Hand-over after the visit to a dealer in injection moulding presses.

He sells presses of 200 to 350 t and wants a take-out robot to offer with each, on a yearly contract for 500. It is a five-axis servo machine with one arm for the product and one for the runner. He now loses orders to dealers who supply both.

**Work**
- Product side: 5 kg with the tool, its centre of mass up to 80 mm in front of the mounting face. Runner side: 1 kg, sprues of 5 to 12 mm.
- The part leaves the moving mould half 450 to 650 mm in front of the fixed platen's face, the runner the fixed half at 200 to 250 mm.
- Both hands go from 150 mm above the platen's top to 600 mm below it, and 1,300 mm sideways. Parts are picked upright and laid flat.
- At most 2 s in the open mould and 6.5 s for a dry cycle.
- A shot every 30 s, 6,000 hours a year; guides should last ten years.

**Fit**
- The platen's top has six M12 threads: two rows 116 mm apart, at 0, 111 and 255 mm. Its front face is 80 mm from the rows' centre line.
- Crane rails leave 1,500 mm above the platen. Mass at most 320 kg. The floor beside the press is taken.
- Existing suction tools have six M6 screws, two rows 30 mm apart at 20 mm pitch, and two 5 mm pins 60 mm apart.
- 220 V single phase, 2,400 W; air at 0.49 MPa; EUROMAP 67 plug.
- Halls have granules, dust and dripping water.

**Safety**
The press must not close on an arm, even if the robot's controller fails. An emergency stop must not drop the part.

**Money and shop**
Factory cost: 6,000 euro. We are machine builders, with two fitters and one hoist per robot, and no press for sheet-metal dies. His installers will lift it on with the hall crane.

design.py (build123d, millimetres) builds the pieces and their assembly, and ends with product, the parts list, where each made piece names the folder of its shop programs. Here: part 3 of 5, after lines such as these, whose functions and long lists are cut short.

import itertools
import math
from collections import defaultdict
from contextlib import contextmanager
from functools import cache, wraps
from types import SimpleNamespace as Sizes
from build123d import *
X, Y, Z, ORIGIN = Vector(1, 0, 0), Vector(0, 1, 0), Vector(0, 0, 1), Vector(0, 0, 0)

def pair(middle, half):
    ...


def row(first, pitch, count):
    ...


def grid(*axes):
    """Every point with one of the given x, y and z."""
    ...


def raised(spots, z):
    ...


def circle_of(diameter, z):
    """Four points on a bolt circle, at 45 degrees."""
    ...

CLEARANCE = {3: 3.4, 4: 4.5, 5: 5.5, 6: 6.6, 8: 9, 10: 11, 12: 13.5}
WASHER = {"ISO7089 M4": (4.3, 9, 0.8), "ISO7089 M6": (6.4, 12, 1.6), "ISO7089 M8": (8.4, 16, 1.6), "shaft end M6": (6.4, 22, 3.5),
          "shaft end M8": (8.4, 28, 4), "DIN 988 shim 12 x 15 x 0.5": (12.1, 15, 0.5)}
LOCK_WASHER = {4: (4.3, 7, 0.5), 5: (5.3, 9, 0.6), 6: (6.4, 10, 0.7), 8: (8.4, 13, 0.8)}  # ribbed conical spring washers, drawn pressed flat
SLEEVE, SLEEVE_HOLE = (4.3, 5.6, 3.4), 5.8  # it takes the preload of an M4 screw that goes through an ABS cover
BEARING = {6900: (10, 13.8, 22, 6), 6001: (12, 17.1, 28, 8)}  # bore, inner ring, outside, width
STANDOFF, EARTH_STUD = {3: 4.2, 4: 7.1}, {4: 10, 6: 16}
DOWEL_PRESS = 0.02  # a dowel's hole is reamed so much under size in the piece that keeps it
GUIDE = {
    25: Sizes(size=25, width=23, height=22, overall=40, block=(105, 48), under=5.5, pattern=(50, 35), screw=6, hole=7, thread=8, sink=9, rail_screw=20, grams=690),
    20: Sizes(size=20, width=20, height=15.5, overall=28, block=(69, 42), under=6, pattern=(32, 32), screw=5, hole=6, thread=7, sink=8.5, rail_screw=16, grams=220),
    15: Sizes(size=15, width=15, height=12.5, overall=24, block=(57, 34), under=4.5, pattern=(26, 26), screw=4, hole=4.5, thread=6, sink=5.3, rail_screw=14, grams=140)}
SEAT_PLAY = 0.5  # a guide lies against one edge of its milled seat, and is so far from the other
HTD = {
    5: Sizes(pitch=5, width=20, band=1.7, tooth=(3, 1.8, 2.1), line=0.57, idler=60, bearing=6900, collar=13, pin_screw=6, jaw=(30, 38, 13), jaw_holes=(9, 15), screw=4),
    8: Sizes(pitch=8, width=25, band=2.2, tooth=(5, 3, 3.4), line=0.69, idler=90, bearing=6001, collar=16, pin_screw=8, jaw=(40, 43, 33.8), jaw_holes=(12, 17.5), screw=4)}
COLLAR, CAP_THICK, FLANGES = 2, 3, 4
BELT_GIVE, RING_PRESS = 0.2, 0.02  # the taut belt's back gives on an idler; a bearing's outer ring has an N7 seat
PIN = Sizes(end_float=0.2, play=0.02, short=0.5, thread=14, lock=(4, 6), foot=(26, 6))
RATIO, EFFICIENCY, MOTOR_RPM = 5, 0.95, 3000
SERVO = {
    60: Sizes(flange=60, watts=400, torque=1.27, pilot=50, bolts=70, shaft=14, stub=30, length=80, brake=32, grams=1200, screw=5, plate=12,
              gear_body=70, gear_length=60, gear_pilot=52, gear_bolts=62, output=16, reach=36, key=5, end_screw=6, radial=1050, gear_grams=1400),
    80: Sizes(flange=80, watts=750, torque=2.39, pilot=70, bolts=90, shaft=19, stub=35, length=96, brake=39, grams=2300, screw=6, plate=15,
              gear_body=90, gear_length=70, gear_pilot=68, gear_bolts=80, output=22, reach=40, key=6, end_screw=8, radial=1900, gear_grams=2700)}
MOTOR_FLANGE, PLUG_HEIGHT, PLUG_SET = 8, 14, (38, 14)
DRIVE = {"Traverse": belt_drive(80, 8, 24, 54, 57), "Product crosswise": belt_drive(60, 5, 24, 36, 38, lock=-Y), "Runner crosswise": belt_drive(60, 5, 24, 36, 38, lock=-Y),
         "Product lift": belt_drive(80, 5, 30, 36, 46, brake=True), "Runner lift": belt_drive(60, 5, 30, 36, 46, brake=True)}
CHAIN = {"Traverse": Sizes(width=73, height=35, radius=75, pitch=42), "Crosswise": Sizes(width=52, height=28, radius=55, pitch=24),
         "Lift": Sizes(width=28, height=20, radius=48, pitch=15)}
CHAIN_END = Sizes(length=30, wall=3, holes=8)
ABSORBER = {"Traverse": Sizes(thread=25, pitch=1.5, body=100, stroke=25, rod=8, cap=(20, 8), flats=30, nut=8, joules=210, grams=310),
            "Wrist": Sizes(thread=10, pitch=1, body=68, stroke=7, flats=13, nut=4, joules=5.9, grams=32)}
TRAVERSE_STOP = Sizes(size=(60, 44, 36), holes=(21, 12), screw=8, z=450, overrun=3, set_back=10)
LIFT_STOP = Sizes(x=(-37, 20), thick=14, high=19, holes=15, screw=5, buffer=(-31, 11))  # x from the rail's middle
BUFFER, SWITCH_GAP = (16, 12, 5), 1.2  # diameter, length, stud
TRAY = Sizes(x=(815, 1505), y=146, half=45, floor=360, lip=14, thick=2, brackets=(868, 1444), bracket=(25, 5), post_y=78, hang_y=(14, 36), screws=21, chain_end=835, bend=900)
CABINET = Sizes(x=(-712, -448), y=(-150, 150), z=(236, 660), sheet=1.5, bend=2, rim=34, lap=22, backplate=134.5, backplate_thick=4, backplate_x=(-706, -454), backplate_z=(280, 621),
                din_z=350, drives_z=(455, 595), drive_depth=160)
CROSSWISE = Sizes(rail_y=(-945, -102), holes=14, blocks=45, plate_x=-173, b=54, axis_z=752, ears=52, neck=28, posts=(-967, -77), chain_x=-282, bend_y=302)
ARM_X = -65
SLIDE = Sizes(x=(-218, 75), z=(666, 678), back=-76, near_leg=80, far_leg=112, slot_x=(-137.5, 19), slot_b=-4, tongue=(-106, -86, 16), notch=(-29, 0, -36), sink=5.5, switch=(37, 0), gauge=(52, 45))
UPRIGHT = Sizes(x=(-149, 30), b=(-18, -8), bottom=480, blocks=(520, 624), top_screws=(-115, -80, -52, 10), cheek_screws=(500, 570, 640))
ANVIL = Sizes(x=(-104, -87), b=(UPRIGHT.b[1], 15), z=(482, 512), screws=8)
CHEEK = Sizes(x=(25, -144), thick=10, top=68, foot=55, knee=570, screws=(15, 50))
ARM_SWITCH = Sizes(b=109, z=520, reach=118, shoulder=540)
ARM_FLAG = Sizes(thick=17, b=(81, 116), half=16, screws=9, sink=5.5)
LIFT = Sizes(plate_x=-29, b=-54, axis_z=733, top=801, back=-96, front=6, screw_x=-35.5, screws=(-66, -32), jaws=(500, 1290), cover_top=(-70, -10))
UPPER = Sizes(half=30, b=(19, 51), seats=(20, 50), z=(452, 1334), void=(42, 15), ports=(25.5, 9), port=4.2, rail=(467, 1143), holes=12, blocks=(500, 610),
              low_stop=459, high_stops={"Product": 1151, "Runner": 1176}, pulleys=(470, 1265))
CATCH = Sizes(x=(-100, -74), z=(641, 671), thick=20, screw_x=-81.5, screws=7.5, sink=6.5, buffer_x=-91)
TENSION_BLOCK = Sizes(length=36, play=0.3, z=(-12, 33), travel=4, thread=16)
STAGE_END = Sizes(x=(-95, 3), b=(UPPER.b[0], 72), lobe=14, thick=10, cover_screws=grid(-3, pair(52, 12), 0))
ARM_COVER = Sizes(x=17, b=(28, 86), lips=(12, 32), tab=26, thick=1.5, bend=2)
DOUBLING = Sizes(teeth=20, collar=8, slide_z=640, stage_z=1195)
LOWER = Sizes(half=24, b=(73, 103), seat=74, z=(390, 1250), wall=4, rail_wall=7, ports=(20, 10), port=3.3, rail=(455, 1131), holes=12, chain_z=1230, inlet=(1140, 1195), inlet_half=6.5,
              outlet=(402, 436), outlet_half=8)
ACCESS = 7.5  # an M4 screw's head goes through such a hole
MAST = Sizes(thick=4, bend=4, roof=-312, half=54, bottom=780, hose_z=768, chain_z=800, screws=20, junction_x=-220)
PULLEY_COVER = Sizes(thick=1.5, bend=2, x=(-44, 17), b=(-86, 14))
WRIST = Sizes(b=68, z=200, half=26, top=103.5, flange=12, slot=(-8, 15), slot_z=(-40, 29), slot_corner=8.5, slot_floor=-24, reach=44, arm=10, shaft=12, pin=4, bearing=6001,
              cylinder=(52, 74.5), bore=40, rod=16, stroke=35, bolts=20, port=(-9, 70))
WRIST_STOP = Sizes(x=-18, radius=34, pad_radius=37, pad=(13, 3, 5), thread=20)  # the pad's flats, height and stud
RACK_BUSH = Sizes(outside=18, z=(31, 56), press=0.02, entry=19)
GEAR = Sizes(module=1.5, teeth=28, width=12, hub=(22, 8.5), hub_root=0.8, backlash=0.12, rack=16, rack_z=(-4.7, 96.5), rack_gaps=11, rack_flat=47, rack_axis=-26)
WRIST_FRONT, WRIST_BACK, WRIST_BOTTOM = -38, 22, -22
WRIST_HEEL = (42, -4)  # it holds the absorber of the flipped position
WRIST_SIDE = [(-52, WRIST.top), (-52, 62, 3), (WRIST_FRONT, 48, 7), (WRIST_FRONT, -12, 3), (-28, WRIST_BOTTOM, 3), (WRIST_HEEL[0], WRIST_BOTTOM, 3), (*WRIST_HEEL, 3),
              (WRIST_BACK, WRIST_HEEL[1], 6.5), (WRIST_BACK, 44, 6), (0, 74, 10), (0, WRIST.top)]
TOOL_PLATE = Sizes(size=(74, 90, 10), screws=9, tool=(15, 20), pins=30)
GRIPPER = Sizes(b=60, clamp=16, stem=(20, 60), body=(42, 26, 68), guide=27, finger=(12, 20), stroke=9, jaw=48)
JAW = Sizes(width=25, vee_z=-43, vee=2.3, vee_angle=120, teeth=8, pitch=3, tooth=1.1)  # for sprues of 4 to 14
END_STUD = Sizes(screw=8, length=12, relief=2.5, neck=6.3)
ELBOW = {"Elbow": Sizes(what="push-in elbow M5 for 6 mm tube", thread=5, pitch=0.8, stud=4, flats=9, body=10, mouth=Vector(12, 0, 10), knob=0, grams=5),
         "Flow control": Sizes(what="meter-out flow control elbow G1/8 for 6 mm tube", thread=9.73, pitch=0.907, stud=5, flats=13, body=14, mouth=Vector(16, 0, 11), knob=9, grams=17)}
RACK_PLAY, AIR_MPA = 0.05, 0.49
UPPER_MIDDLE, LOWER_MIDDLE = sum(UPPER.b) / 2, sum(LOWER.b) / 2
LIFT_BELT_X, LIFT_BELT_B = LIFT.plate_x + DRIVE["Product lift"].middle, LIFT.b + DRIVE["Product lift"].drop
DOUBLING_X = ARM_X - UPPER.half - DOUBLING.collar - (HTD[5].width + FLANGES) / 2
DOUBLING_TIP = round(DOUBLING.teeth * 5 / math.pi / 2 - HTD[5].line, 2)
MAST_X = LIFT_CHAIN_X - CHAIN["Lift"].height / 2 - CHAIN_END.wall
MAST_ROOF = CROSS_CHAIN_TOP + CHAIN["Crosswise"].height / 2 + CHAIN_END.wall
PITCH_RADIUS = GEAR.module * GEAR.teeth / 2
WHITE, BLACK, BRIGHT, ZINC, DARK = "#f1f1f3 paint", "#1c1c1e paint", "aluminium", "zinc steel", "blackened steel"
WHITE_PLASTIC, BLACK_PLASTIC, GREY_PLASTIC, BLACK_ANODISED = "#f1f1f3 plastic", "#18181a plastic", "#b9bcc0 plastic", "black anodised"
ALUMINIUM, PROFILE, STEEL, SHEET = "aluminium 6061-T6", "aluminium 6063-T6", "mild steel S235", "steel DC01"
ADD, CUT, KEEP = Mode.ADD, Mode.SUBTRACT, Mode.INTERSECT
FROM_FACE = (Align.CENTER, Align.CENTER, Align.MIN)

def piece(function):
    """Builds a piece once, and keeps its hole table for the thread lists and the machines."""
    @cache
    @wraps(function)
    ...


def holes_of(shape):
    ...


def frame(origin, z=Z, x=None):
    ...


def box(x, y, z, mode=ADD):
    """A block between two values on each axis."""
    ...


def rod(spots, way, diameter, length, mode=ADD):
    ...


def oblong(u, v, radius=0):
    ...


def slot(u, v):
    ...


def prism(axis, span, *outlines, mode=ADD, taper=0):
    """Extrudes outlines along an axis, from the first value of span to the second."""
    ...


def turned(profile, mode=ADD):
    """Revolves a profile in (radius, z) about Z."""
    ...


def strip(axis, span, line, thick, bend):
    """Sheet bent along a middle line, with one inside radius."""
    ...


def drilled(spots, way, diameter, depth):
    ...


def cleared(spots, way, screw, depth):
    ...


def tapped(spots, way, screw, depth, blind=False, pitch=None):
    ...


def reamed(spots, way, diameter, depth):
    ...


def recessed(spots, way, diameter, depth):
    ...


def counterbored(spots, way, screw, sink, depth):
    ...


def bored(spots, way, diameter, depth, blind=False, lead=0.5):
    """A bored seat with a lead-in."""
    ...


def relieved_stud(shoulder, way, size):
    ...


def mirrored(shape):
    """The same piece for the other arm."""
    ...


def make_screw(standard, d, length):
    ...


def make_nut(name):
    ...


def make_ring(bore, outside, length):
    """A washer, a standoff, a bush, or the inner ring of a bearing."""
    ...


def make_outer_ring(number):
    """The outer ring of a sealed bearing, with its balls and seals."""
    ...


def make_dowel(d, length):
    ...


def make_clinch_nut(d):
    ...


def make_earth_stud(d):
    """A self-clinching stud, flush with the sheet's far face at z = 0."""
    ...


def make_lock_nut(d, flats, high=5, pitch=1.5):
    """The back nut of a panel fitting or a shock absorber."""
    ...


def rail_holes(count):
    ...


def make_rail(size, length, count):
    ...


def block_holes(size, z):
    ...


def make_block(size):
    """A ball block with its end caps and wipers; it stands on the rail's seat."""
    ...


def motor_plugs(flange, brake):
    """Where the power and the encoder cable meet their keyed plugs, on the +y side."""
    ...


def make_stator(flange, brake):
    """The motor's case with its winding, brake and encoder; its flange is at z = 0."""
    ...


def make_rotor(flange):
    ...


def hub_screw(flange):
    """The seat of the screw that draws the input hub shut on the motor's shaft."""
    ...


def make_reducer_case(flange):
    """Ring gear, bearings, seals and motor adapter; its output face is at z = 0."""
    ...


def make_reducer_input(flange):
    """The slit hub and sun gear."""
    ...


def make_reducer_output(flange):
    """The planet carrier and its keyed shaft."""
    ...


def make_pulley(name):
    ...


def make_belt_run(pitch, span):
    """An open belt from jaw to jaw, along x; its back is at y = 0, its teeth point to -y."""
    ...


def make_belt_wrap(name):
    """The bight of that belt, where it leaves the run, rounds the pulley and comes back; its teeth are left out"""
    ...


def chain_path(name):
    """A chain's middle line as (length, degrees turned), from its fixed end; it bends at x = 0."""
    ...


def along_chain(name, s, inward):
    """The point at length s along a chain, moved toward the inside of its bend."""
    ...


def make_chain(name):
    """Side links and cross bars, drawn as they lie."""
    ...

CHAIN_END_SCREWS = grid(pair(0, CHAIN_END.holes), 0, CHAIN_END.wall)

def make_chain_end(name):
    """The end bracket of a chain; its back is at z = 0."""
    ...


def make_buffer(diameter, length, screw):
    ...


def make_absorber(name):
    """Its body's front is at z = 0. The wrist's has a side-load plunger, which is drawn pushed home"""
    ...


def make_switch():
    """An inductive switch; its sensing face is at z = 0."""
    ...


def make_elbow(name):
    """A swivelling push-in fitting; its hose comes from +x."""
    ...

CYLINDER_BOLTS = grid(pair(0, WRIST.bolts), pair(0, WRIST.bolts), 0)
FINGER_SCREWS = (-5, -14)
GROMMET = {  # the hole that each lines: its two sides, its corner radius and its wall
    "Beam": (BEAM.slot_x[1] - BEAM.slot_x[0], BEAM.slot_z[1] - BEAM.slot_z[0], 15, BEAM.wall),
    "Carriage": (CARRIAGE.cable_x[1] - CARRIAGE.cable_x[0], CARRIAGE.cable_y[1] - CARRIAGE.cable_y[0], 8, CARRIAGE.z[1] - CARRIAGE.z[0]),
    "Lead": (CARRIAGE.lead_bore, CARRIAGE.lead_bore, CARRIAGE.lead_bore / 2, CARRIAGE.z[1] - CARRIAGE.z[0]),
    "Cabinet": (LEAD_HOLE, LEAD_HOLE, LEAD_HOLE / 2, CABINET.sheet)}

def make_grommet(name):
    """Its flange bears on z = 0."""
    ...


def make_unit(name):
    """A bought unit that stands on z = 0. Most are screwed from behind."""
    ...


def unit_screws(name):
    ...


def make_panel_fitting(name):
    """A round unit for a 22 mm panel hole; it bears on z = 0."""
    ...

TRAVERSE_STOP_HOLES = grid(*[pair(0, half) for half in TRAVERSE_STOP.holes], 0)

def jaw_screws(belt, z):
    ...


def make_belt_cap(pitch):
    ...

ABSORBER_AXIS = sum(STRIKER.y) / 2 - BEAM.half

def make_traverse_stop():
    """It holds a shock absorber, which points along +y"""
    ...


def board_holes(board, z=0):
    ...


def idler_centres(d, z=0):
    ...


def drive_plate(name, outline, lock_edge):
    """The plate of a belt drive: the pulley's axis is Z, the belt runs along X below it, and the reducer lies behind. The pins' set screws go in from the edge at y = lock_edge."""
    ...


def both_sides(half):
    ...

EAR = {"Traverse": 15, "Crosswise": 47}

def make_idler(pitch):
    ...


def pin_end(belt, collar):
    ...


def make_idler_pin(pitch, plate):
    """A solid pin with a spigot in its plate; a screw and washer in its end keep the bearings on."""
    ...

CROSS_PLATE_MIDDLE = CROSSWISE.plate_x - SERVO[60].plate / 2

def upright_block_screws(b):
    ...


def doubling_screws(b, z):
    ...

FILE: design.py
ANVIL_SCREWS = grid(sum(ANVIL.x) / 2, UPRIGHT.b[0], pair(sum(ANVIL.z) / 2, ANVIL.screws))


@piece
def make_upright():
    """It hangs from the slide plate and carries the blocks of the upper stage."""
    u = UPRIGHT
    back, thick = u.b[0], u.b[1] - u.b[0]
    with BuildPart() as part:
        prism("Y", u.b, oblong(u.x, (u.bottom, SLIDE.z[0]), 2)[:2] + oblong(u.x, (u.bottom, SLIDE.z[0]))[2:])
        cleared(upright_block_screws(back) + grid(CHEEK.x, back, u.cheek_screws) + ANVIL_SCREWS, Y, 5, thick)
        cleared(doubling_screws(back, DOUBLING.slide_z), Y, 4, thick)
        tapped(grid(u.top_screws, sum(u.b) / 2, SLIDE.z[0]), -Z, 5, 16, blind=True)
    return part.part


@piece
def make_anvil():
    """It meets the upper stage's lower buffer, beside the ball blocks"""
    a = ANVIL
    with BuildPart() as part:
        prism("Y", a.b, oblong(a.x, a.z, 2))
        tapped([Vector(s.X, a.b[0], s.Z) for s in ANVIL_SCREWS], Y, 5, 12, blind=True)
    return part.part


@piece
def make_cheek(far=False):
    """The far one reaches on beside the lower stage, and carries the arm-up switch"""
    c, s, back, bottom = CHEEK, ARM_SWITCH, UPRIGHT.b[1], UPRIGHT.bottom
    front = [(s.reach, bottom, 6), (s.reach, s.shoulder, 6)] if far else [(c.foot, bottom, 6)]
    with BuildPart() as part:
        prism("X", pair(0, c.thick / 2), [(back, bottom), *front, (c.top, c.knee, 20), (c.top, SLIDE.z[0]), (back, SLIDE.z[0])])
        tapped(grid(0, back, UPRIGHT.cheek_screws), Y, 5, 15, blind=True)
        tapped(grid(0, c.screws, SLIDE.z[0]), -Z, 5, 12, blind=True)
        if far:
            tapped([Vector(c.thick / 2, s.b, s.z)], -X, 8, c.thick, pitch=1)
    return part.part


@piece
def make_crosswise_drive_plate():
    """Its neck carries the mast"""
    c, middle = CROSSWISE, -SERVO[60].plate / 2
    seat, top = SLIDE.z[1] - c.axis_z, MAST_ROOF - c.axis_z
    ear = seat + EAR["Crosswise"]
    with BuildPart() as part:
        drive_plate("Product crosswise", both_sides([(c.ears + 6, seat), (c.ears + 6, ear), (c.neck, ear, 3.5), (c.neck, top, 3)]), ear)
        cleared(grid(pair(0, c.ears), ear, middle), -Y, 5, EAR["Crosswise"])
        tapped(grid(pair(0, MAST.screws), top, middle), -Y, 5, 13, blind=True)
    return part.part


@piece
def make_lift_drive_plate(name):
    """Its X points up on the product arm and down on the runner arm"""
    up, t = 1 if name == "Product lift" else -1, LIFT
    foot, head, across = up * (SLIDE.z[1] - t.axis_z), up * (t.top - t.axis_z), t.screw_x - t.plate_x
    with BuildPart() as part:
        drive_plate(name, oblong((foot, head), (t.b - t.front, t.b - t.back), 2), t.b - t.front)
        tapped(grid(foot, [t.b - b for b in t.screws], across), X * up, 6, 15, blind=True)
        tapped(grid(head, [t.b - b for b in t.cover_top], across), X * -up, 4, 8, blind=True)
    return part.part


@piece
def make_pulley_cover():
    c, t, (back, front) = PULLEY_COVER, LIFT, PULLEY_COVER.b
    face, skin = c.x[1] - c.thick / 2, c.thick / 2
    with BuildPart() as part:
        strip("Y", (back + c.bend, front), [(face, SLIDE.z[1] + 1), (face, t.top + skin), (c.x[0], t.top + skin)], c.thick, c.bend)
        strip("Z", (SLIDE.z[1] + 1, t.top - c.bend), [(face, front), (face, back - skin), (t.plate_x + 0.5, back - skin)], c.thick, c.bend)
        cleared(grid(t.screw_x, t.cover_top, t.top), Z, 4, c.thick)
    return part.part


@piece
def make_runner_pulley_cover():
    return mirrored(make_pulley_cover())


JUNCTION = Vector(MAST.junction_x, CROSSWISE.b, MAST_ROOF)
MAST_SCREWS = grid(CROSS_PLATE_MIDDLE, pair(CROSSWISE.b, MAST.screws), MAST_ROOF + MAST.thick)


@piece
def make_mast():
    """It holds the moving end of the crosswise chain and the fixed end of the lift chain, on either arm."""
    m, b = MAST, CROSSWISE.b
    skin, lanes = m.thick / 2, pair(b, LOWER_MIDDLE - b)
    with BuildPart() as part:
        strip("Y", pair(b, m.half), [(MAST_X - skin, m.bottom), (MAST_X - skin, MAST_ROOF + skin), (m.roof, MAST_ROOF + skin)], m.thick, m.bend)
        cleared(MAST_SCREWS, -Z, 5, m.thick)
        cleared([JUNCTION + s for s in unit_screws("Junction box")], Z, 4, m.thick)
        tapped(grid(MAST_X, lanes, pair(m.chain_z, CHAIN_END.holes)), -X, 4, m.thick)
        tapped(grid(CROSSWISE.chain_x, pair(b, CHAIN_END.holes), MAST_ROOF + m.thick), -Z, 4, m.thick)
    return part.part


DOUBLING_BACK = DOUBLING_TIP + HTD[5].band


@piece
def make_clamp_spacer():
    """It presses the doubling belt's outer strand into its jaw on the slide"""
    belt, thick = HTD[5], UPPER_MIDDLE - DOUBLING_BACK - UPRIGHT.b[1]
    with BuildPart() as part:
        prism("Z", (0, thick), oblong(pair(0, belt.jaw[0] / 2), pair(0, belt.jaw[1] / 2), 2))
        cleared(jaw_screws(belt, thick), -Z, 4, thick)
    return part.part


# ================================================================ Arms
def upper_ports(z):
    return grid(pair(ARM_X, UPPER.ports[0]), pair(UPPER_MIDDLE, UPPER.ports[1]), z)


def upper_section():
    return oblong(pair(ARM_X, UPPER.half), UPPER.b, 1.5), oblong(pair(ARM_X, UPPER.void[0] / 2), pair(UPPER_MIDDLE, UPPER.void[1] / 2), 3)


def rail_screws(stage):
    return [sum(stage.rail) / 2 + z for z in rail_holes(stage.holes)]


def guide_seat(width):
    """The two edges of the milled seat of a rail or of its blocks."""
    return (ARM_X - width / 2, ARM_X + width / 2 + SEAT_PLAY)


def block_seat():
    return oblong(guide_seat(GUIDE[15].block[1]), (UPPER.z[0] - 10, CATCH.z[0]), 4.5)


def upper_block_screws(b):
    return [Vector(ARM_X + s.X, b, z + s.Y) for z in UPPER.blocks for s in block_holes(15, 0)]


def catch_screws(b, x=CATCH.screw_x):
    return grid(x, b, pair(sum(CATCH.z) / 2, CATCH.screws))


def tension_slot():
    half = CLEARANCE[6] / 2
    return slot(pair(UPPER_MIDDLE, half), pair(UPPER.pulleys[1], half + TENSION_BLOCK.travel))


@piece
def make_upper_stage():
    """It carries the lift rail on one face and the lower stage's blocks on the other, and has the holes for either arm."""
    u = UPPER
    face_wall, seat_wall, side_wall = (u.b[1] - u.b[0] - u.void[1]) / 2, (u.seats[1] - u.seats[0] - u.void[1]) / 2, u.half - u.void[0] / 2
    outline, hollow = upper_section()
    with BuildPart() as part:
        prism("Z", u.z, outline)
        prism("Z", u.z, hollow, mode=CUT)
        rod(upper_ports(u.z[0]), Z, u.port, u.z[1] - u.z[0], CUT)
        tapped(upper_ports(u.z[0]), Z, 5, 17, blind=True)
        tapped(upper_ports(u.z[1]), -Z, 5, 17, blind=True)
        box(guide_seat(GUIDE[20].width), (u.b[0], u.seats[0]), u.z, CUT)
        prism("Y", (u.seats[1], u.b[1]), block_seat(), mode=CUT)
        tapped(grid(ARM_X, u.seats[0], rail_screws(u)), Y, 5, seat_wall)
        tapped(grid(pair(ARM_X, LIFT_STOP.holes), u.b[0], (u.low_stop, *u.high_stops.values())), Y, LIFT_STOP.screw, face_wall)
        cleared(upper_block_screws(u.seats[1]), -Y, 4, seat_wall)
        drilled(upper_block_screws(u.b[0]), Y, ACCESS, face_wall)  # those screws go in through these
        tapped(catch_screws(u.b[1], pair(ARM_X, ARM_X - CATCH.screw_x)), -Y, 6, face_wall)
        prism("X", pair(ARM_X, u.half), tension_slot(), mode=CUT)
        for way in (1, -1):
            tapped(grid(ARM_X - way * u.half, UPPER_MIDDLE, u.pulleys[0]), X * way, 6, side_wall)
    return part.part


LIFT_STOP_HOLES = grid(pair(0, LIFT_STOP.holes), 0, LIFT_STOP.high)


@piece
def make_lift_stop():
    """It lies across the end of the lift rail, and carries a buffer beside it, on either face"""
    s = LIFT_STOP
    with BuildPart() as part:
        prism("Z", (0, s.high), oblong(s.x, pair(0, s.thick / 2), 2))
        cleared(LIFT_STOP_HOLES, -Z, s.screw, s.high)
        tapped([Vector(s.buffer[0], s.thick / 2, s.buffer[1])], -Y, BUFFER[2], s.thick)
    return part.part


def catch_buffer(z):
    return Vector(CATCH.buffer_x, UPPER.b[1] + CATCH.thick / 2, z)


@piece
def make_catch():
    """The stage clamp lands on its buffer if the doubling belt should part. Either end takes the buffer"""
    c, face = CATCH, UPPER.b[1] + CATCH.thick
    with BuildPart() as part:
        prism("Y", (UPPER.b[1], face), oblong(c.x, c.z, 2))
        counterbored(catch_screws(face), -Y, 6, c.sink, c.thick)
        for z, way in zip(c.z, (Z, -Z)):
            tapped([catch_buffer(z)], way, BUFFER[2], 9, blind=True)
    return part.part


@piece
def make_tension_block():
    """The nut of the upper return pulley's screw, inside the upper stage."""
    t = TENSION_BLOCK
    with BuildPart() as part:
        prism("Z", t.z, oblong((0, t.length), pair(0, UPPER.void[1] / 2 - t.play), 3))
        tapped([ORIGIN], X, 6, t.thread, blind=True)
        tapped([Vector(UPPER.void[0] / 2, 0, t.z[1])], -Z, 6, t.thread, blind=True)
    return part.part


LIFT_JACK_B = LIFT_BELT_B + HTD[5].band / 2


@piece
def make_stage_end():
    e, side = STAGE_END, ARM_X + UPPER.half
    with BuildPart() as part:
        prism("Z", (0, e.thick), [(e.x[0], e.b[0], 2), (side, e.b[0], 8), (side + 10, e.lobe, 4), (e.x[1], e.lobe, 2), (e.x[1], e.b[1], 2), (side + 10, e.b[1], 4), (side, UPPER.b[1] + 1, 8),
                                  (e.x[0], UPPER.b[1] + 1, 2)])
        cleared(upper_ports(e.thick), -Z, 5, e.thick)
        cleared([Vector(LIFT_BELT_X, LIFT_JACK_B, e.thick), Vector(ARM_X, UPPER_MIDDLE, e.thick)], -Z, 6, e.thick)
        tapped([s + Z * e.thick for s in e.cover_screws], -Z, 4, e.thick)
    return part.part


STAGE_ENDS = (UPPER.z[0] - STAGE_END.thick, UPPER.z[1] + STAGE_END.thick)


@piece
def make_arm_cover():
    c, (bottom, top) = ARM_COVER, STAGE_ENDS
    skin = c.thick / 2
    face, inset = c.x - skin, c.thick + c.bend
    with BuildPart() as part:
        strip("Z", (bottom + c.bend, top - c.bend), [(c.x - c.lips[0], c.b[0] + skin), (face, c.b[0] + skin), (face, c.b[1] - skin), (c.x - c.lips[1], c.b[1] - skin)], c.thick, c.bend)
        strip("Y", (c.b[0] + inset, c.b[1] - inset), [(c.x - c.tab, bottom - skin), (face, bottom - skin), (face, top + skin), (c.x - c.tab, top + skin)], c.thick, c.bend)
        cleared([s + Z * bottom for s in STAGE_END.cover_screws], -Z, 4, c.thick)
        cleared([s + Z * top for s in STAGE_END.cover_screws], Z, 4, c.thick)
    return part.part


def lower_ports(z):
    return grid(pair(ARM_X, LOWER.ports[0]), pair(LOWER_MIDDLE, LOWER.ports[1]), z)


def lower_section():
    wide, inner, outer = LOWER.half - LOWER.wall, LOWER.b[0] + LOWER.rail_wall - LOWER_MIDDLE, LOWER.b[1] - LOWER.wall - LOWER_MIDDLE
    corner = (LOWER.ports[0] - 3, LOWER.ports[1] - 3.5)
    hollow = both_sides([(corner[0], inner, 0.5), (corner[0], -corner[1], 1), (wide, -corner[1], 0.5), (wide, corner[1], 0.5), (corner[0], corner[1], 1), (corner[0], outer, 0.5)])
    return oblong(pair(ARM_X, LOWER.half), LOWER.b, 1.5), [(ARM_X + u, LOWER_MIDDLE + v, r) for u, v, r in hollow]


def stage_clamp_screws(b):
    return grid(pair(ARM_X, 13), b, pair(DOUBLING.stage_z, 18))


def arm_flag_screws(x):
    return grid(x, LOWER_MIDDLE, pair(ARM_SWITCH.z, ARM_FLAG.screws))


@piece
def make_lower_stage():
    """Its steel rail stiffens it where it hangs out. The hoses and the tool's lead run down inside it."""
    s = LOWER
    far, near = pair(ARM_X, s.half)
    outline, hollow = lower_section()
    with BuildPart() as part:
        prism("Z", s.z, outline)
        prism("Z", s.z, hollow, mode=CUT)
        rod(lower_ports(s.z[0]), Z, s.port, s.z[1] - s.z[0], CUT)
        box(guide_seat(GUIDE[15].width), (s.b[0], s.seat), s.z, CUT)
        prism("X", (near - s.wall, near), slot(pair(LOWER_MIDDLE, s.inlet_half), s.inlet), mode=CUT)
        prism("Y", (s.b[0], s.b[0] + s.rail_wall), slot(pair(ARM_X, s.outlet_half), s.outlet), mode=CUT)
        tapped(lower_ports(s.z[0]), Z, 4, 16, blind=True)
        tapped(grid(ARM_X, s.seat, rail_screws(s)), Y, 4, s.b[0] + s.rail_wall - s.seat)
        cleared(stage_clamp_screws(s.b[0]), Y, 4, s.rail_wall)
        drilled(stage_clamp_screws(s.b[1]), -Y, ACCESS, s.wall)  # those screws go in through these
        tapped(grid(near, LOWER_MIDDLE, pair(s.chain_z, CHAIN_END.holes)), -X, 4, s.wall)
        tapped(arm_flag_screws(far), X, 4, s.wall)
    return part.part

@piece
def make_arm_flag():
    """The arm-up switch sees it only while the lower stage itself is up"""
    f, foot = ARM_FLAG, ARM_X - LOWER.half
    with BuildPart() as part:
        prism("X", (foot - f.thick, foot), oblong(f.b, pair(ARM_SWITCH.z, f.half), 2))
        counterbored(arm_flag_screws(foot - f.thick), X, 4, f.sink, f.thick)
    return part.part


@piece
def make_runner_lower_stage():
    return mirrored(make_lower_stage())


STAGE_CLAMP = Sizes(face=UPPER_MIDDLE + DOUBLING_BACK, thick=10, length=50, web_x=(DOUBLING_X - HTD[5].jaw[1] / 2, ARM_X - 18), pad_x=(ARM_X - UPPER.half, ARM_X + 20))


@piece
def make_stage_clamp():
    """It lies above the lower stage's rail, and ties that stage to the doubling belt's inner strand"""
    c, top = STAGE_CLAMP, LOWER.b[0]
    span = pair(DOUBLING.stage_z, c.length / 2)
    with BuildPart() as part:
        box(c.web_x, (c.face, c.face + c.thick), span)
        box((c.pad_x[0], c.web_x[1]), (c.face, top), span)
        box(c.pad_x, (top - c.thick, top), span)
        cleared(doubling_screws(c.face + c.thick, DOUBLING.stage_z), -Y, 4, c.thick)
        tapped(stage_clamp_screws(top), -Y, 4, c.thick)
    return part.part


# ================================================================ Wrist, drawn about its pivot
WRIST_ORIGIN = Vector(ARM_X, WRIST.b, WRIST.z)
CYLINDER_TOP = WRIST.top + WRIST.cylinder[1]
WRIST_BOLTS = [s + Y * GEAR.rack_axis for s in CYLINDER_BOLTS]
PAD_FACE = WRIST_STOP.pad[1] - WRIST.reach
WRIST_PADS = grid(WRIST_STOP.x, -WRIST.reach, pair(0, WRIST_STOP.pad_radius))
# Each absorber: its front, the way that it points, and where its lock nut bears and comes from.
WRIST_ABSORBERS = [(Vector(WRIST_STOP.x, PAD_FACE, WRIST_STOP.radius), -Y, Vector(WRIST_STOP.x, WRIST_BACK, WRIST_STOP.radius), Y),
                   (Vector(WRIST_STOP.x, WRIST_STOP.radius, PAD_FACE), -Z, Vector(WRIST_STOP.x, WRIST_STOP.radius, WRIST_BOTTOM), -Z)]
ARM_MIDDLE = WRIST.half + 0.5 + WRIST.arm / 2
HUB_MIDDLE = GEAR.width / 2 + GEAR.hub[1] / 2


@piece
def make_wrist_flange():
    w, top, half = WRIST, CYLINDER_TOP + WRIST.flange, WRIST.cylinder[0] / 2 + 1
    with BuildPart() as part:
        prism("Z", (CYLINDER_TOP, top), oblong(pair(0, half), (GEAR.rack_axis - half, LOWER.b[1] - w.b + 1), 3))
        cleared([s + Z * top for s in WRIST_BOLTS], -Z, 5, w.flange)
        cleared([s - WRIST_ORIGIN for s in lower_ports(LOWER.z[0])], -Z, 4, w.flange)
    return part.part


@piece
def make_wrist_housing():
    w = WRIST
    (_, _, seat, deep), a, (upright, flipped) = BEARING[w.bearing], ABSORBER["Wrist"], [nut for _, _, nut, _ in WRIST_ABSORBERS]
    with BuildPart() as part:
        prism("X", pair(0, w.half), WRIST_SIDE)
        prism("Y", (w.slot_floor, WRIST_HEEL[0]), oblong(w.slot, w.slot_z, w.slot_corner), mode=CUT)
        reamed([Vector(0, GEAR.rack_axis, w.top)], -Z, RACK_BUSH.outside, w.top - WRIST_BOTTOM)
        recessed([Vector(0, GEAR.rack_axis, w.top)], -Z, RACK_BUSH.entry, w.top - RACK_BUSH.z[1])
        drilled([X * w.half], -X, seat - 4, 2 * w.half)
        drilled([Vector(w.half, *w.port)], -X, 4.2, 2 * w.half)  # takes the vacuum across to the tool's hose
        for way in (1, -1):
            bored([X * way * w.half], X * -way, seat - RING_PRESS, deep, blind=True)
            tapped([Vector(way * w.half, *w.port)], X * -way, 5, 6, blind=True)
        tapped([s + Z * w.top for s in WRIST_BOLTS], -Z, 5, 15, blind=True)
        drilled([Vector(upright.X, WRIST_FRONT, upright.Z)], Y, a.thread + 0.5, WRIST_BACK - WRIST_FRONT - WRIST_STOP.thread)
        tapped([upright], -Y, a.thread, WRIST_STOP.thread, pitch=a.pitch)
        tapped([flipped], Z, a.thread, WRIST_HEEL[1] - WRIST_BOTTOM, pitch=a.pitch)
    return part.part


def rack_gaps():
    pitch = math.pi * GEAR.module
    return row(-pitch, pitch, GEAR.rack_gaps)


RACK_PITCH_LINE = -GEAR.rack_axis - PITCH_RADIUS


@piece
def make_rack():
    """A round rack, screwed into the piston rod; its teeth point to +y."""
    g, (bottom, top) = GEAR, GEAR.rack_z
    r, lean = (g.rack - RACK_PLAY) / 2, math.tan(math.radians(20))
    half = (math.pi * g.module + g.backlash) / 4
    gap = lambda z: [(RACK_PITCH_LINE + v, z + side * (half + v * lean)) for side, v in ((-1, -1.25 * g.module), (-1, 2 * g.module), (1, 2 * g.module), (1, -1.25 * g.module))]
    with BuildPart() as part:
        turned([(0, bottom), (r - 0.8, bottom), (r, bottom + 0.8), (r, top - 0.5), (r - 0.5, top), (0, top)])
        relieved_stud(Z * top, Z, END_STUD)
        box(pair(0, r), (RACK_PITCH_LINE + g.module, r), (bottom, g.rack_flat), CUT)
        for z in rack_gaps():
            prism("X", pair(0, r), gap(z), mode=CUT)
    return part.part


def involute_outline():
    """Spur teeth of 20 degrees, with a tooth on the x axis."""
    g, pressure = GEAR, math.radians(20)
    base, root, tip = PITCH_RADIUS * math.cos(pressure), PITCH_RADIUS - 1.25 * g.module, PITCH_RADIUS + g.module
    involute = lambda r: math.tan(math.acos(min(base / r, 1))) - math.acos(min(base / r, 1))
    half = lambda r: (math.pi * g.module - g.backlash) / (4 * PITCH_RADIUS) + involute(PITCH_RADIUS) - involute(r)
    polar = lambda r, angle: Vector(r * math.cos(angle), r * math.sin(angle))
    edges, step = [], 2 * math.pi / g.teeth
    for middle in row(0, step, g.teeth):
        flank = lambda side: [polar(r, middle + side * half(r)) for r in (base, PITCH_RADIUS, tip)]
        rise, fall, foot = flank(-1), flank(1)[::-1], half(base)
        edges += [Edge.make_line(polar(root, middle - foot), rise[0]), Edge.make_three_point_arc(*rise), Edge.make_three_point_arc(rise[-1], polar(tip, middle), fall[0]),
                  Edge.make_three_point_arc(*fall), Edge.make_line(fall[-1], polar(root, middle + foot)),
                  Edge.make_three_point_arc(polar(root, middle + foot), polar(root, middle + step / 2), polar(root, middle + step - foot))]
    return Face(Wire(edges))


@piece
def make_pinion():
    g, teeth = GEAR, involute_outline()
    with BuildPart() as part:
        extrude(teeth, g.width / 2, both=True)
        rod([Z * (g.width / 2)], Z, *g.hub)
        fillet([e for e in part.edges().filter_by(GeomType.CIRCLE) if abs(e.radius - g.hub[0] / 2) < 1e-6 and e.center().Z < HUB_MIDDLE], g.hub_root)
        rod([Z * -g.width], Z, WRIST.shaft, 3 * g.width, CUT)
        reamed([Vector(g.hub[0] / 2, 0, HUB_MIDDLE)], -X, WRIST.pin, g.hub[0])
    return part.part


PIVOT_PINS = (-ARM_MIDDLE, HUB_MIDDLE, ARM_MIDDLE)


@piece
def make_pivot():
    r, end = WRIST.shaft / 2, ARM_MIDDLE + WRIST.arm / 2
    with BuildPart() as part:
        turned([(0, -end), (r - 0.5, -end), (r, 0.5 - end), (r, end - 0.5), (r - 0.5, end), (0, end)])
        reamed(grid(r, 0, PIVOT_PINS), -X, WRIST.pin - DOWEL_PRESS, WRIST.shaft)
    return part.part


@piece
def make_wrist_arm():
    w, hub = WRIST, 13
    with BuildPart() as part:
        prism("X", pair(0, w.arm / 2), [(-w.reach, -16), (-24, -16, 10), (-14, -hub, 10), (hub, -hub, hub), (hub, hub, hub), (-14, hub, 10), (-24, 16, 10), (-w.reach, 16)])
        reamed([X * (w.arm / 2)], -X, w.shaft, w.arm)
        reamed([Z * hub], -Z, w.pin, 2 * hub)
        tapped(grid(0, -w.reach, pair(0, TOOL_PLATE.screws)), Y, 4, 12, blind=True)
    return part.part


TOOL_FACE = -WRIST.reach - TOOL_PLATE.size[2]
TOOL_PLATE_SCREWS = grid(pair(0, ARM_MIDDLE), TOOL_FACE, pair(0, TOOL_PLATE.screws))


@piece
def make_tool_plate():
    """The tool is held by M6 screws on 30 x 40 and located by two 5 mm pins."""
    wide, high, thick = TOOL_PLATE.size
    across, along = TOOL_PLATE.tool
    with BuildPart() as part:
        prism("Y", (TOOL_FACE, -WRIST.reach), oblong(pair(0, wide / 2), pair(0, high / 2), 3))
        counterbored(TOOL_PLATE_SCREWS, Y, 4, 4.5, thick)
        tapped(grid(pair(0, across), TOOL_FACE, (-along, 0, along)), Y, 6, thick)
        reamed(grid(0, TOOL_FACE, pair(0, TOOL_PLATE.pins)), Y, 5, thick)
        tapped(WRIST_PADS, -Y, WRIST_STOP.pad[2], thick)
    return part.part


# ================================================================ Runner gripper, drawn about its stem
CLAMP_SCREW, CLAMP_SLIT = Vector(14, -16, -GRIPPER.clamp / 2), 2.1


@piece
def make_gripper_clamp():
    """A slit clamp: the gripper is turned and set in height on its stem."""
    g, rear = GRIPPER, LOWER.b[1] - GRIPPER.b + 1
    with BuildPart() as part:
        prism("Z", (-g.clamp, 0), both_sides([(CLAMP_SCREW.X, -23, 3), (CLAMP_SCREW.X, 2, 8), (LOWER.half + 1, 12, 4), (LOWER.half + 1, rear, 3)]))
        reamed([ORIGIN], -Z, g.stem[0], g.clamp)
        box(pair(0, CLAMP_SLIT), (-30, 0), (-g.clamp, 0), CUT)
        cleared([s - Vector(ARM_X, g.b, 0) for s in lower_ports(0)], -Z, 4, g.clamp)
        cleared([CLAMP_SCREW], -X, 5, CLAMP_SCREW.X - CLAMP_SLIT)
        tapped([CLAMP_SCREW - X * 2 * CLAMP_SCREW.X], X, 5, CLAMP_SCREW.X - CLAMP_SLIT)
    return part.part


@piece
def make_gripper_stem():
    r, length = GRIPPER.stem[0] / 2 - 0.01, GRIPPER.stem[1]
    with BuildPart() as part:
        turned([(0, 0), (r - 0.5, 0), (r, 0.5), (r, length - 1), (r - 1, length), (0, length)])
        relieved_stud(ORIGIN, -Z, END_STUD)
    return part.part


JAW_BACK = GRIPPER.finger[1] + 6
JAW_SLOPE = math.tan(math.radians(90 - JAW.vee_angle / 2))
JAW_GROOVES = grid(GRIPPER.stroke + JAW.vee + JAW.tooth, row(-(JAW.teeth - 1) * JAW.pitch / 2, JAW.pitch, JAW.teeth), JAW.vee_z)  # the deepest point of each


@piece
def make_jaw():
    """The sprue lies in a V along y. Grooves of a 90 degree cutter cross both flanks, and leave teeth that hold against the pull-back."""
    g, j = GRIPPER, JAW
    tip, deep = -4 - g.jaw, j.vee + j.tooth + 0.5
    spread = deep * math.sqrt(1 - JAW_SLOPE ** 2)
    with BuildPart() as part:
        prism("Y", pair(0, j.width / 2), [(JAW_BACK, -1), (g.finger[1], -1), (g.finger[1], -23, 3.5), (g.stroke, -23, 1), (g.stroke, tip), (g.stroke + 7, tip, 2), (JAW_BACK, -26, 6)])
        prism("Y", pair(0, j.width / 2), [(g.stroke + j.vee, j.vee_z), *[(g.stroke, z) for z in pair(j.vee_z, j.vee / JAW_SLOPE)]], mode=CUT)
        with Locations(*[frame(root, -X, Z) for root in JAW_GROOVES]):
            Cone(0, deep, deep, align=FROM_FACE, mode=CUT)
        for root, way in itertools.product(JAW_GROOVES, (1, -1)):
            groove = Face(Wire.make_polygon([root, *[root + Vector(-deep, y, way * deep * JAW_SLOPE) for y in pair(0, spread)]]))
            extrude(groove, 2 * deep, dir=Vector(-JAW_SLOPE, 0, way), mode=CUT)
        cleared(grid(JAW_BACK, 0, FINGER_SCREWS), -X, 4, JAW_BACK - g.finger[1])
    return part.part


# ================================================================ Parts list, places and order of assembly
SHAPES, PIECES, CHAIN_COURSES, PLACES, BODIES = {}, {}, {}, defaultdict(list), defaultdict(list)
JOINS, JOINTS, COUPLES, MOTORS, CABLES, STEPS = [], [], [], [], [], [[]]


def xyz(v):
    return [round(c, 3) + 0 for c in v]


def threads_of(shape):
    return [{"male": h.kind == "stud", "d": h.d, "pitch": h.pitch, "from": xyz(h.at), "to": xyz(h.at + h.way * h.depth)} for h in holes_of(shape) if h.kind in ("tap", "stud")]


def made(name, shape, material, finish):
    SHAPES[name] = shape
    PIECES[name] = {"folder": name.lower().replace(" ", "_"), "material": material, "finish": finish, "threads": threads_of(shape)}
    return name


def bought(name, shape, what, finish=None, material=None, grams=None):
    SHAPES[name] = shape
    PIECES[name] = {key: value for key, value in dict(bought=what, finish=finish, material=material, grams=grams, threads=threads_of(shape)).items() if value}
    return name


def copies(name):
    return [place * SHAPES[name] for place in PLACES[name]]


def join(how, first, *others):
    JOINS.extend([first, other, how] for other in others)


class Site:
    """A frame in which pieces are placed, and the body that they move with. The runner arm's frame is left-handed."""

    def __init__(self, body, origin=ORIGIN, axes=(X, Y, Z)):
        self.body, self.origin, self.axes = body, origin, axes

    def way(self, v):
        return self.axes[0] * v.X + self.axes[1] * v.Y + self.axes[2] * v.Z

    def point(self, *p):
        return self.origin + self.way(Vector(*p))

    def on(self, body):
        return Site(body, self.origin, self.axes)

    def at(self, place):
        plane = Plane(place)
        return Site(self.body, self.point(plane.origin), [self.way(v) for v in (plane.x_dir, plane.y_dir, plane.z_dir)])

    def copy(self, name, place=Location(), symmetry=Plane.XZ):
        """In a left-handed frame a piece stands for its mirror image, by its own plane of symmetry."""
        site, marks = self.at(place), [ORIGIN, X, Z]
        if site.axes[0].cross(site.axes[1]).dot(site.axes[2]) < 0:
            marks = [p - symmetry.z_dir * 2 * (p - symmetry.origin).dot(symmetry.z_dir) for p in marks]
        origin, x, z = [site.point(p) for p in marks]
        PLACES[name].append(frame(origin, z - origin, x - origin))
        BODIES[self.body].append(f"{name}-{len(PLACES[name])}")
        return BODIES[self.body][-1]

    def step(self, names, way=None, travel=60):
        """A list of moves in place of a way is a path, from the place outward."""
        route = {} if way is None else {"path": [xyz(self.way(move)) for move in way]} if isinstance(way, list) else {"from": xyz(self.way(way)), "travel": travel}
        STEPS[-1].append({"put": names, **route})
        return names

    def put(self, name, way=None, travel=60, place=Location(), symmetry=Plane.XZ):
        return self.step([self.copy(name, place, symmetry)], way, travel)[0]

    def stand(self, name, spots, way, travel=20, path=None):
        """Round pieces that stand on spots, pointing the way that they come from."""
        return self.step([self.copy(name, frame(s, way)) for s in spots], path or way, travel)

    def screws(self, size, spots, way, standard="ISO4762", deep=0, path=None):
        """Screws whose heads bear on spots, which may lie deep in a hole, and whose shanks point along way."""
        d, length = size
        kind = {"ISO4762": "Cap screw", "ISO7380": "Button screw", "ISO10642": "Countersunk screw", "ISO4026": "Set screw"}[standard]
        name = bought(f"{kind} M{d}x{length}", make_screw(standard, d, length), f"{standard} M{d}x{length}", ZINC if standard == "ISO7380" else DARK)
        return self.stand(name, spots, -way, length + deep + 6, path)

    def locked_screws(self, size, spots, way, standard="ISO4762"):
        """Screws through thin metal stretch too little to keep their preload, so each bears on a lock washer."""
        washer = LOCK_WASHER[size[0]]
        what = "ribbed conical spring lock washer {} x {} x {}".format(*washer)
        self.stand(bought(f"Lock washer M{size[0]}", make_ring(*washer), what, ZINC, "spring steel"), spots, -way, 6)
        self.screws(size, [s - way * washer[2] for s in spots], way, standard)

    def cover_screws(self, spots, way):
        """Screws through an ABS cover; each clamps a sleeve on a spot of the metal behind it."""
        self.stand(bought("Cover sleeve", make_ring(*SLEEVE), "steel spacer sleeve {} x {} x {}".format(*SLEEVE), ZINC, "steel"), spots, -way, 10)
        self.locked_screws((4, 12), [s - way * SLEEVE[2] for s in spots], way, "ISO7380")

    def nuts(self, standard, spots, way, travel=12):
        return self.stand(bought("Nut " + standard, make_nut(standard), standard, ZINC), spots, way, travel)

    def washers(self, standard, spots, way, travel=20):
        """Returns the spots on top of them."""
        what = standard if standard[0].isupper() else "shaft end washer {} x {} x {}".format(*WASHER[standard])
        self.stand(bought("Washer " + standard, make_ring(*WASHER[standard]), what, ZINC, "steel"), spots, way, travel)
        return [s + way * WASHER[standard][2] for s in spots]

    def pressed(self, name, into, spots, way, source, travel):
        join("press", into, *self.step([self.copy(name, frame(s, way)) for s in spots], source, travel))

    def dowels(self, size, into, spots, way, source):
        self.pressed(bought("Dowel {}x{}".format(*size), make_dowel(*size), "ISO2338 {}x{}".format(*size)), into, spots, way, source, size[1] + 10)

    def clinch_nuts(self, d, into, spots, way):
        self.pressed(bought(f"Clinch nut M{d}", make_clinch_nut(d), f"CLINCH M{d}"), into, spots, way, way, 8)

    def standoffs(self, d, into, spots, way):
        self.pressed(bought(f"Standoff M{d}", make_ring(d, STANDOFF[d], 10), f"STANDOFF M{d}x10"), into, spots, way, -way, 15)

    def earth_stud(self, d, into, spot, way):
        """It is pressed in from outside; the earth wires' lugs go under its washer."""
        self.pressed(bought(f"Earth stud M{d}", make_earth_stud(d), f"STUD M{d}x{EARTH_STUD[d]}"), into, [spot], way, -way, EARTH_STUD[d] + 5)
        self.nuts(f"ISO4032 M{d}", self.washers(f"ISO7089 M{d}", [spot + way * CABINET.sheet], way), way, 20)

    def grommet(self, name, into, place):
        what = "grommet for a hole {} x {}, R{}, in a wall of {}".format(*[f"{size:g}" for size in GROMMET[name]])
        join("press", into, self.put(bought(f"{name} grommet", make_grommet(name), what, "black rubber", "rubber EPDM"), Plane(place).z_dir, 20, place))

    def joint(self, name, kind, moves, at, axis, **more):
        JOINTS.append({"name": name, "type": kind, "on": self.body, "moves": moves, "at": xyz(self.point(at)), "axis": xyz(self.way(axis)), **more})
        return self.on(moves)

    @contextmanager
    def bench(self, name, way, travel):
        """What is put inside this block is built aside, and comes in as one."""
        STEPS.append([])
        yield
        steps = STEPS.pop()
        STEPS[-1].append({"group": name, "steps": steps})
        self.step(["@" + name], way, travel)


def threaded(*names):
    STEPS[-1].append({"put": list(names), "in_place": "threaded"})


# ---------------------------------------------------------------- Groups that recur
def fit_rails(site, name, size, length, count, places):
    g = GUIDE[size]
    bought(name, make_rail(size, length, count), f"linear ball guide, size {size}", "steel", "steel")
    for place in places:
        rail = site.at(place)
        rail.put(name, Z)
        rail.screws((g.screw, g.rail_screw), grid(rail_holes(count), 0, g.height - g.sink), -Z)


def fit_blocks(site, size, places, way, travel):
    name = bought(f"Ball block {size}", make_block(size), f"linear ball guide, size {size}", BLACK, "steel", GUIDE[size].grams)
    site.step([site.copy(name, place) for place in places], way, travel)


def fit_bearing(number, inner, outer, place, way):
    """Returns its outer ring."""
    bore, ring, _, width = BEARING[number]
    names = [inner.copy(bought(f"Bearing {number} inner ring", make_ring(bore, ring, width), f"BEARING {number}"), place),
             outer.copy(bought(f"Bearing {number} outer ring", make_outer_ring(number), f"BEARING {number}"), place)]
    return inner.step(names, way, 40)[1]


def fit_wheel(site, joint, pin, wheel, pitch, collar, screw_length):
    """An idler or a return pulley, along the site's Z. Its two bearings are pressed in on the bench, and then it slides on its pin."""
    belt = HTD[pitch]
    wide, deep = belt.width + FLANGES, BEARING[belt.bearing][3]
    turning = site.joint(joint, "hinge", joint, Z * (collar + wide / 2), Z)
    site.put(pin, Z, 40)
    with turning.bench(joint, Z, 40):
        name = turning.put(wheel, place=Pos(0, 0, collar))
        join("press", name, *[fit_bearing(belt.bearing, site, turning, Pos(0, 0, z), way) for z, way in ((collar, -Z), (collar + wide - deep, Z))])
    site.screws((belt.pin_screw, screw_length), site.washers(f"ISO7089 M{belt.pin_screw}", [Z * pin_end(belt, collar)], Z), -Z)
    return name


def belt_name(pitch):
    return f"timing belt HTD {pitch}M x {HTD[pitch].width}, polyurethane with high-flex steel cords, open length"


def fit_drive(carrier, name, plate, origin, axis, up, plugs, way, travel=None):
    """Motor, reducer, pulley and idlers on their plate. The axis runs from the motor to the pulley, up away from the belt, and plugs toward the motor's plugs."""
    d, joint = DRIVE[name], name.lower()
    s, wide = d.servo, d.belt.width + FLANGES
    site = Site(carrier.body, carrier.point(origin), (carrier.way(up).cross(carrier.way(axis)), carrier.way(up), carrier.way(axis)))
    gear = Site(carrier.body, site.point(Z * -s.plate), (carrier.way(plugs).cross(site.axes[2]), carrier.way(plugs), site.axes[2]))
    motor = gear.at(Pos(0, 0, -s.gear_length))
    output, rotor = gear.joint(joint + " pulley", "hinge", joint + " pulley", ORIGIN, Z), motor.joint(joint + " rotor", "hinge", joint + " rotor", Z * -30, Z)
    reducer = f"planetary reducer {RATIO}:1, frame {s.gear_body}, for {s.radial} N across its shaft"
    braked = " with brake" * d.brake
    servo = f"AC servo motor 220 V {s.watts} W, {s.torque} N m, {MOTOR_RPM} rpm, absolute encoder" + ", 24 V holding brake" * d.brake
    with carrier.bench(joint + " drive", way, travel):
        site.put(plate)
        _, sun, shaft = gear.step([gear.copy(bought(f"Reducer {s.gear_body} case", make_reducer_case(s.flange), reducer, BLACK, "aluminium", round(0.65 * s.gear_grams))),
                                   gear.on(rotor.body).copy(bought(f"Reducer {s.gear_body} input", make_reducer_input(s.flange), reducer, "steel", "steel")),
                                   output.copy(bought(f"Reducer {s.gear_body} output", make_reducer_output(s.flange), reducer, "steel", "steel"))], -Z, 60)
        site.screws((s.screw, 4 * s.screw - 8), circle_of(s.gear_bolts, -s.screw - 0.5), -Z)
        pulley = output.put(bought(f"Pulley {d.belt.pitch}M x {d.teeth} bore {s.output}", make_pulley(name),
                                   f"timing pulley HTD {d.belt.pitch}M, {d.teeth} teeth, bore {s.output} with keyway", DARK, "steel"), Z, 50, Pos(0, 0, s.plate + COLLAR))
        output.locked_screws((s.end_screw, 20 if d.belt.pitch == 8 else 16), output.washers(f"shaft end M{s.end_screw}", [Z * (s.plate + COLLAR + wide)], Z), -Z)
        idler = made(f"Idler {d.belt.pitch}M", make_idler(d.belt.pitch), ALUMINIUM, BRIGHT)
        pin = made(f"Idler pin {d.belt.pitch}M for plate {s.plate}", make_idler_pin(d.belt.pitch, s.plate), "alloy steel 42CrMo4", DARK)
        idlers = [fit_wheel(site.at(Pos(c)), f"{joint} idler {k}", pin, idler, d.belt.pitch, COLLAR, 12) for k, c in enumerate(idler_centres(d), 1)]
        site.screws(PIN.lock, [c - d.lock * ((BEARING[d.belt.bearing][0] - PIN.play) / 2 + PIN.lock[1]) for c in idler_centres(d, -s.plate / 2)], d.lock, "ISO4026", deep=4)
        by = motor.step([motor.copy(bought(f"Stator {s.watts} W{braked}", make_stator(s.flange, d.brake), servo, BLACK, "steel", round(s.grams * (0.75 + 0.3 * d.brake)))),
                         rotor.copy(bought(f"Rotor {s.watts} W{braked}", make_rotor(s.flange), servo, "steel", "steel", round(0.25 * s.grams)))], -Z, 40)
        motor.screws((s.screw, 20), circle_of(s.bolts, -MOTOR_FLANGE), Z)
        gear.on(rotor.body).screws((4, 12), [hub_screw(s.flange)], -Y)
        join("clamp", sun, by[1])
    newtons = s.torque * RATIO * EFFICIENCY * 2 * math.pi * 1000 / d.travel
    MOTORS.append({"joint": joint, "by": by, "rated": int(newtons), "peak": int(3 * newtons), "speed": MOTOR_RPM / 60 / RATIO * d.travel, "brake": d.brake})
    COUPLES.append({"follows": rotor.body, "drive": output.body, "ratio": RATIO, "between": [sun, shaft], "unit": True})
    return Sizes(name=name, joint=joint, site=site, pulley=pulley, idlers=idlers, plugs=[motor.point(p) for p in motor_plugs(s.flange, d.brake)])


def fit_belt(holder, name, drives, span, middle, runs):
    """runs is the way that the belt moves past a drive on a positive move."""
    d, first = DRIVE[drives[0].name], drives[0].site
    run = Site(holder.body, holder.point(middle), first.axes).copy(bought(f"{name} belt", make_belt_run(d.belt.pitch, span), belt_name(d.belt.pitch), "black rubber", "rubber"))
    bights = [drive.site.copy(bought(f"{name} belt bight", make_belt_wrap(drives[0].name), belt_name(d.belt.pitch), "black rubber", "rubber"), Pos(0, 0, d.middle)) for drive in drives]
    threaded(run, *bights)
    for drive, bight in zip(drives, bights):
        COUPLES.append({"follows": drive.joint + " pulley", "drive": drive.joint, "ratio": round(-runs.dot(drive.site.axes[0]) * 360 / d.travel, 4), "between": [drive.pulley, run], "belt": bight})
        COUPLES.extend({"follows": f"{drive.joint} idler {k}", "drive": drive.joint, "between": [idler, run], "friction": True} for k, idler in enumerate(drive.idlers, 1))


def fit_belt_cap(jaw, pitch):
    belt = HTD[pitch]
    jaw.put(made(f"Belt cap {pitch}M", make_belt_cap(pitch), STEEL, DARK), Z, 8, Pos(0, 0, belt.band))
    jaw.screws((belt.screw, 12), jaw_screws(belt, belt.band + CAP_THICK), -Z)


def fit_buffer(site, spot, way):
    site.stand(bought(f"Buffer {BUFFER[0]}", make_buffer(*BUFFER), "polyurethane buffer {} x {}, M{} stud".format(*BUFFER), "black rubber", "rubber"), [spot], way)


def fit_absorber(site, name, front, way, nut, side):
    """It points along way, and goes in from behind; its lock nut comes from side."""
    a = ABSORBER[name]
    what = f"hydraulic shock absorber M{a.thread} x {a.pitch}, stroke {a.stroke}, {a.joules} J"
    site.put(bought(f"{name} absorber", make_absorber(name), what, DARK, "steel", a.grams), -way, a.body + a.stroke + 10, frame(front, way))
    site.stand(bought(f"Lock nut M{a.thread}", make_lock_nut(a.thread, a.flats, a.nut, a.pitch), f"lock nut M{a.thread} x {a.pitch}", DARK, "steel"), [nut], side, 60)


def fit_traverse_stop(site, number):
    s = TRAVERSE_STOP
    face = Vector(0, s.size[1] / 2, ABSORBER_AXIS)
    with site.bench(f"traverse stop {number}", Z, 40):
        site.put(made("Traverse stop", make_traverse_stop(), STEEL, DARK))
        fit_absorber(site, "Traverse", face + Y * s.set_back, Y, face - Y * s.size[1], -Y)
    site.screws((s.screw, 40), raised(TRAVERSE_STOP_HOLES, s.size[2] - s.screw - 0.5), -Z)


def fit_lift_stop(upper, z, way):
    """Its buffer points up or down, by way."""
    s, site = LIFT_STOP, upper.at(frame((ARM_X, UPPER.b[0], z), -Y, X))
    with site.bench(f"lift stop {len(PLACES['Lift stop']) + 1}", Z, 40):
        site.put(made("Lift stop", make_lift_stop(), STEEL, DARK))
        fit_buffer(site, Vector(s.buffer[0], way * s.thick / 2, s.buffer[1]), Y * way)
    site.screws((s.screw, 30), LIFT_STOP_HOLES, -Z)


def fit_switches(site, tips, way, nut):
    """Inductive switches, locked by a nut that lies so far behind the tip."""
    site.stand(bought("Inductive switch", make_switch(), "inductive switch M8 x 1, 24 V PNP, 2 mm", "steel", "steel", 18), tips, way, nut + 10)
    site.nuts("ISO4035 M8x1", [tip + way * nut for tip in tips], way, 60 - nut)


def chain_name(name):
    c = CHAIN[name]
    return f"cable chain {c.height} x {c.width}, R{c.radius}"


def fit_chain_end(site, name, length, nutted=False):
    site.put(bought(f"{name} chain end", make_chain_end(name), chain_name(name), BLACK_PLASTIC, "PA6-GF30"), Z, 30)
    site.screws((4, length), CHAIN_END_SCREWS, -Z, "ISO10642")
    if nutted:
        site.nuts("ISO10511 M4", raised(CHAIN_END_SCREWS, -TRAY.thick), -Z)


def fit_chain(site, name, joint, place, axis, ratio):
    """Keeps the course of the cables round the chain's bend in CHAIN_COURSES."""
    chain = site.joint(joint + " chain", "slide", joint + " chain", place.position, axis)
    threaded(chain.copy(bought(f"{name} chain", make_chain(name), chain_name(name), BLACK_PLASTIC, "PA6-GF30"), place))
    COUPLES.append({"follows": chain.body, "drive": joint, "ratio": ratio, "cable": True})
    (run, _), (bend, _), *rest = chain_path(name)
    stations = [run, run + bend / 2, run + bend] + ([run + bend + rest[0][0], run + bend + rest[0][0] + rest[1][0] / 2] if len(rest) > 1 else [])
    spot = lambda s: chain.at(place).point(X * along_chain(name, s, 0)[0] + Z * along_chain(name, s, 0)[1])
    CHAIN_COURSES[joint] = [(chain.body, spot(s), (spot(s + 0.01) - spot(s - 0.01)).normalized()) for s in stations]


UNITS = {  # what each bought unit is, its finish and its grams
    "Controller": ("five-axis motion controller, 24 V 15 W", GREY_PLASTIC, 450), "Fan": ("fan 80 x 25, 24 V 2 W", BLACK_PLASTIC, 70),
    "Air filter": ("filter mat 80 x 80 in a louvred frame, IP54", GREY_PLASTIC, 30), "Main switch": ("lockable isolator in a case, two poles, 230 V 25 A, IP65", GREY_PLASTIC, 230),
    "Dump valve": ("3/2 solenoid dump valve G1/4 with silencer, shut when off, 24 V 2 W", BRIGHT, 170),
    "Braking resistor": ("braking resistor 50 ohm 200 W with thermostat, IP65", BRIGHT, 330), "Regulator": ("air filter regulator G1/4 with lockable shut-off, gauge and pressure switch", GREY_PLASTIC, 260),
    "Press socket": ("EUROMAP 67 socket, 50 poles, size 32A bulkhead housing", GREY_PLASTIC, 130), "Handle": ("flush pull handle 126", BLACK_PLASTIC, 25),
    "Junction box": ("sensor junction box, 4 x M8, 24 V", BLACK_PLASTIC, 45), "Valve manifold": ("manifold with two 5/3 closed-centre and two 5/2 solenoid valves, 24 V 1 W a coil", BRIGHT, 620),
    "Ejector": ("vacuum ejector 1.3 mm with non-return valve, blow-off port that opens at 0.2 MPa, filter and silencer", BLACK_PLASTIC, 75), "Buzzer": ("panel buzzer 24 V 20 mA", BLACK_PLASTIC, 50),
    "Breather": ("breather cap M22", BLACK_PLASTIC, 35), "Stop button": ("emergency stop button, two NC contacts 24 V 3 A", "#c0281e plastic", 50),
    "Pendant socket": ("teach pendant socket, 17 poles", BLACK_PLASTIC, 30), "Breaker": ("circuit breaker, two poles, 230 V C16", GREY_PLASTIC, 240),
    "Mains filter": ("mains filter 250 V 20 A", BRIGHT, 420), "Contactor": ("contactor 230 V 25 A with mirror contact, 24 V coil", GREY_PLASTIC, 380),
    "Safety relay": ("safety relay, two channels, with enabling input, instant and delayed outputs, 24 V", "#d9b51c plastic", 320), "Power supply": ("power supply 230 V to 24 V 6.3 A", BRIGHT, 600)}


def unit_name(name, shape):
    what, finish, grams = UNITS[name]
    return bought(name, shape, what, finish, "aluminium" if finish == BRIGHT else "PA6-GF30", grams)


def put_unit(site, name, place, path=None):
    """Returns the unit's own frame."""
    site.put(unit_name(name, make_unit(name)), path or Plane(place).z_dir, 12, place)
    return site.at(place)


def fit_unit(site, name, place, sheet):
    unit = put_unit(site, name, place)
    (unit.locked_screws if sheet < 4 else unit.screws)((4, 10 if sheet > 2 else 8), raised(unit_screws(name), -sheet), Z, "ISO7380")


def fit_panel_fitting(site, name, spot, way, sheet):
    site.stand(unit_name(name, make_panel_fitting(name)), [spot], way, 35)
    site.stand(bought("Lock nut M22", make_lock_nut(22, 27), "lock nut M22 x 1.5", BLACK_PLASTIC, "PA6"), [spot - way * sheet], -way, 30)


def fit_board(site, name, shape, board, path=None):
    site.put(made(name, shape, "FR4", "#1f6b3a plastic"), path or Z, 15)
    site.screws((3, 6), board_holes(board, 1.6), -Z, path=path)


def fit_elbows(site, name, ports):
    """Each port is a spot, the way out of it, and the way to the hose. Returns where the hoses end, and their headings."""
    e = ELBOW[name]
    elbows = [site.at(frame(spot, way, hose)) for spot, way, hose in ports]
    for elbow in elbows:
        elbow.put(bought(name, make_elbow(name), e.what, BLACK_PLASTIC, "PBT-GF30", e.grams), Z, 12)
    return [(elbow.point(e.mouth), elbow.way(-X)) for elbow in elbows]
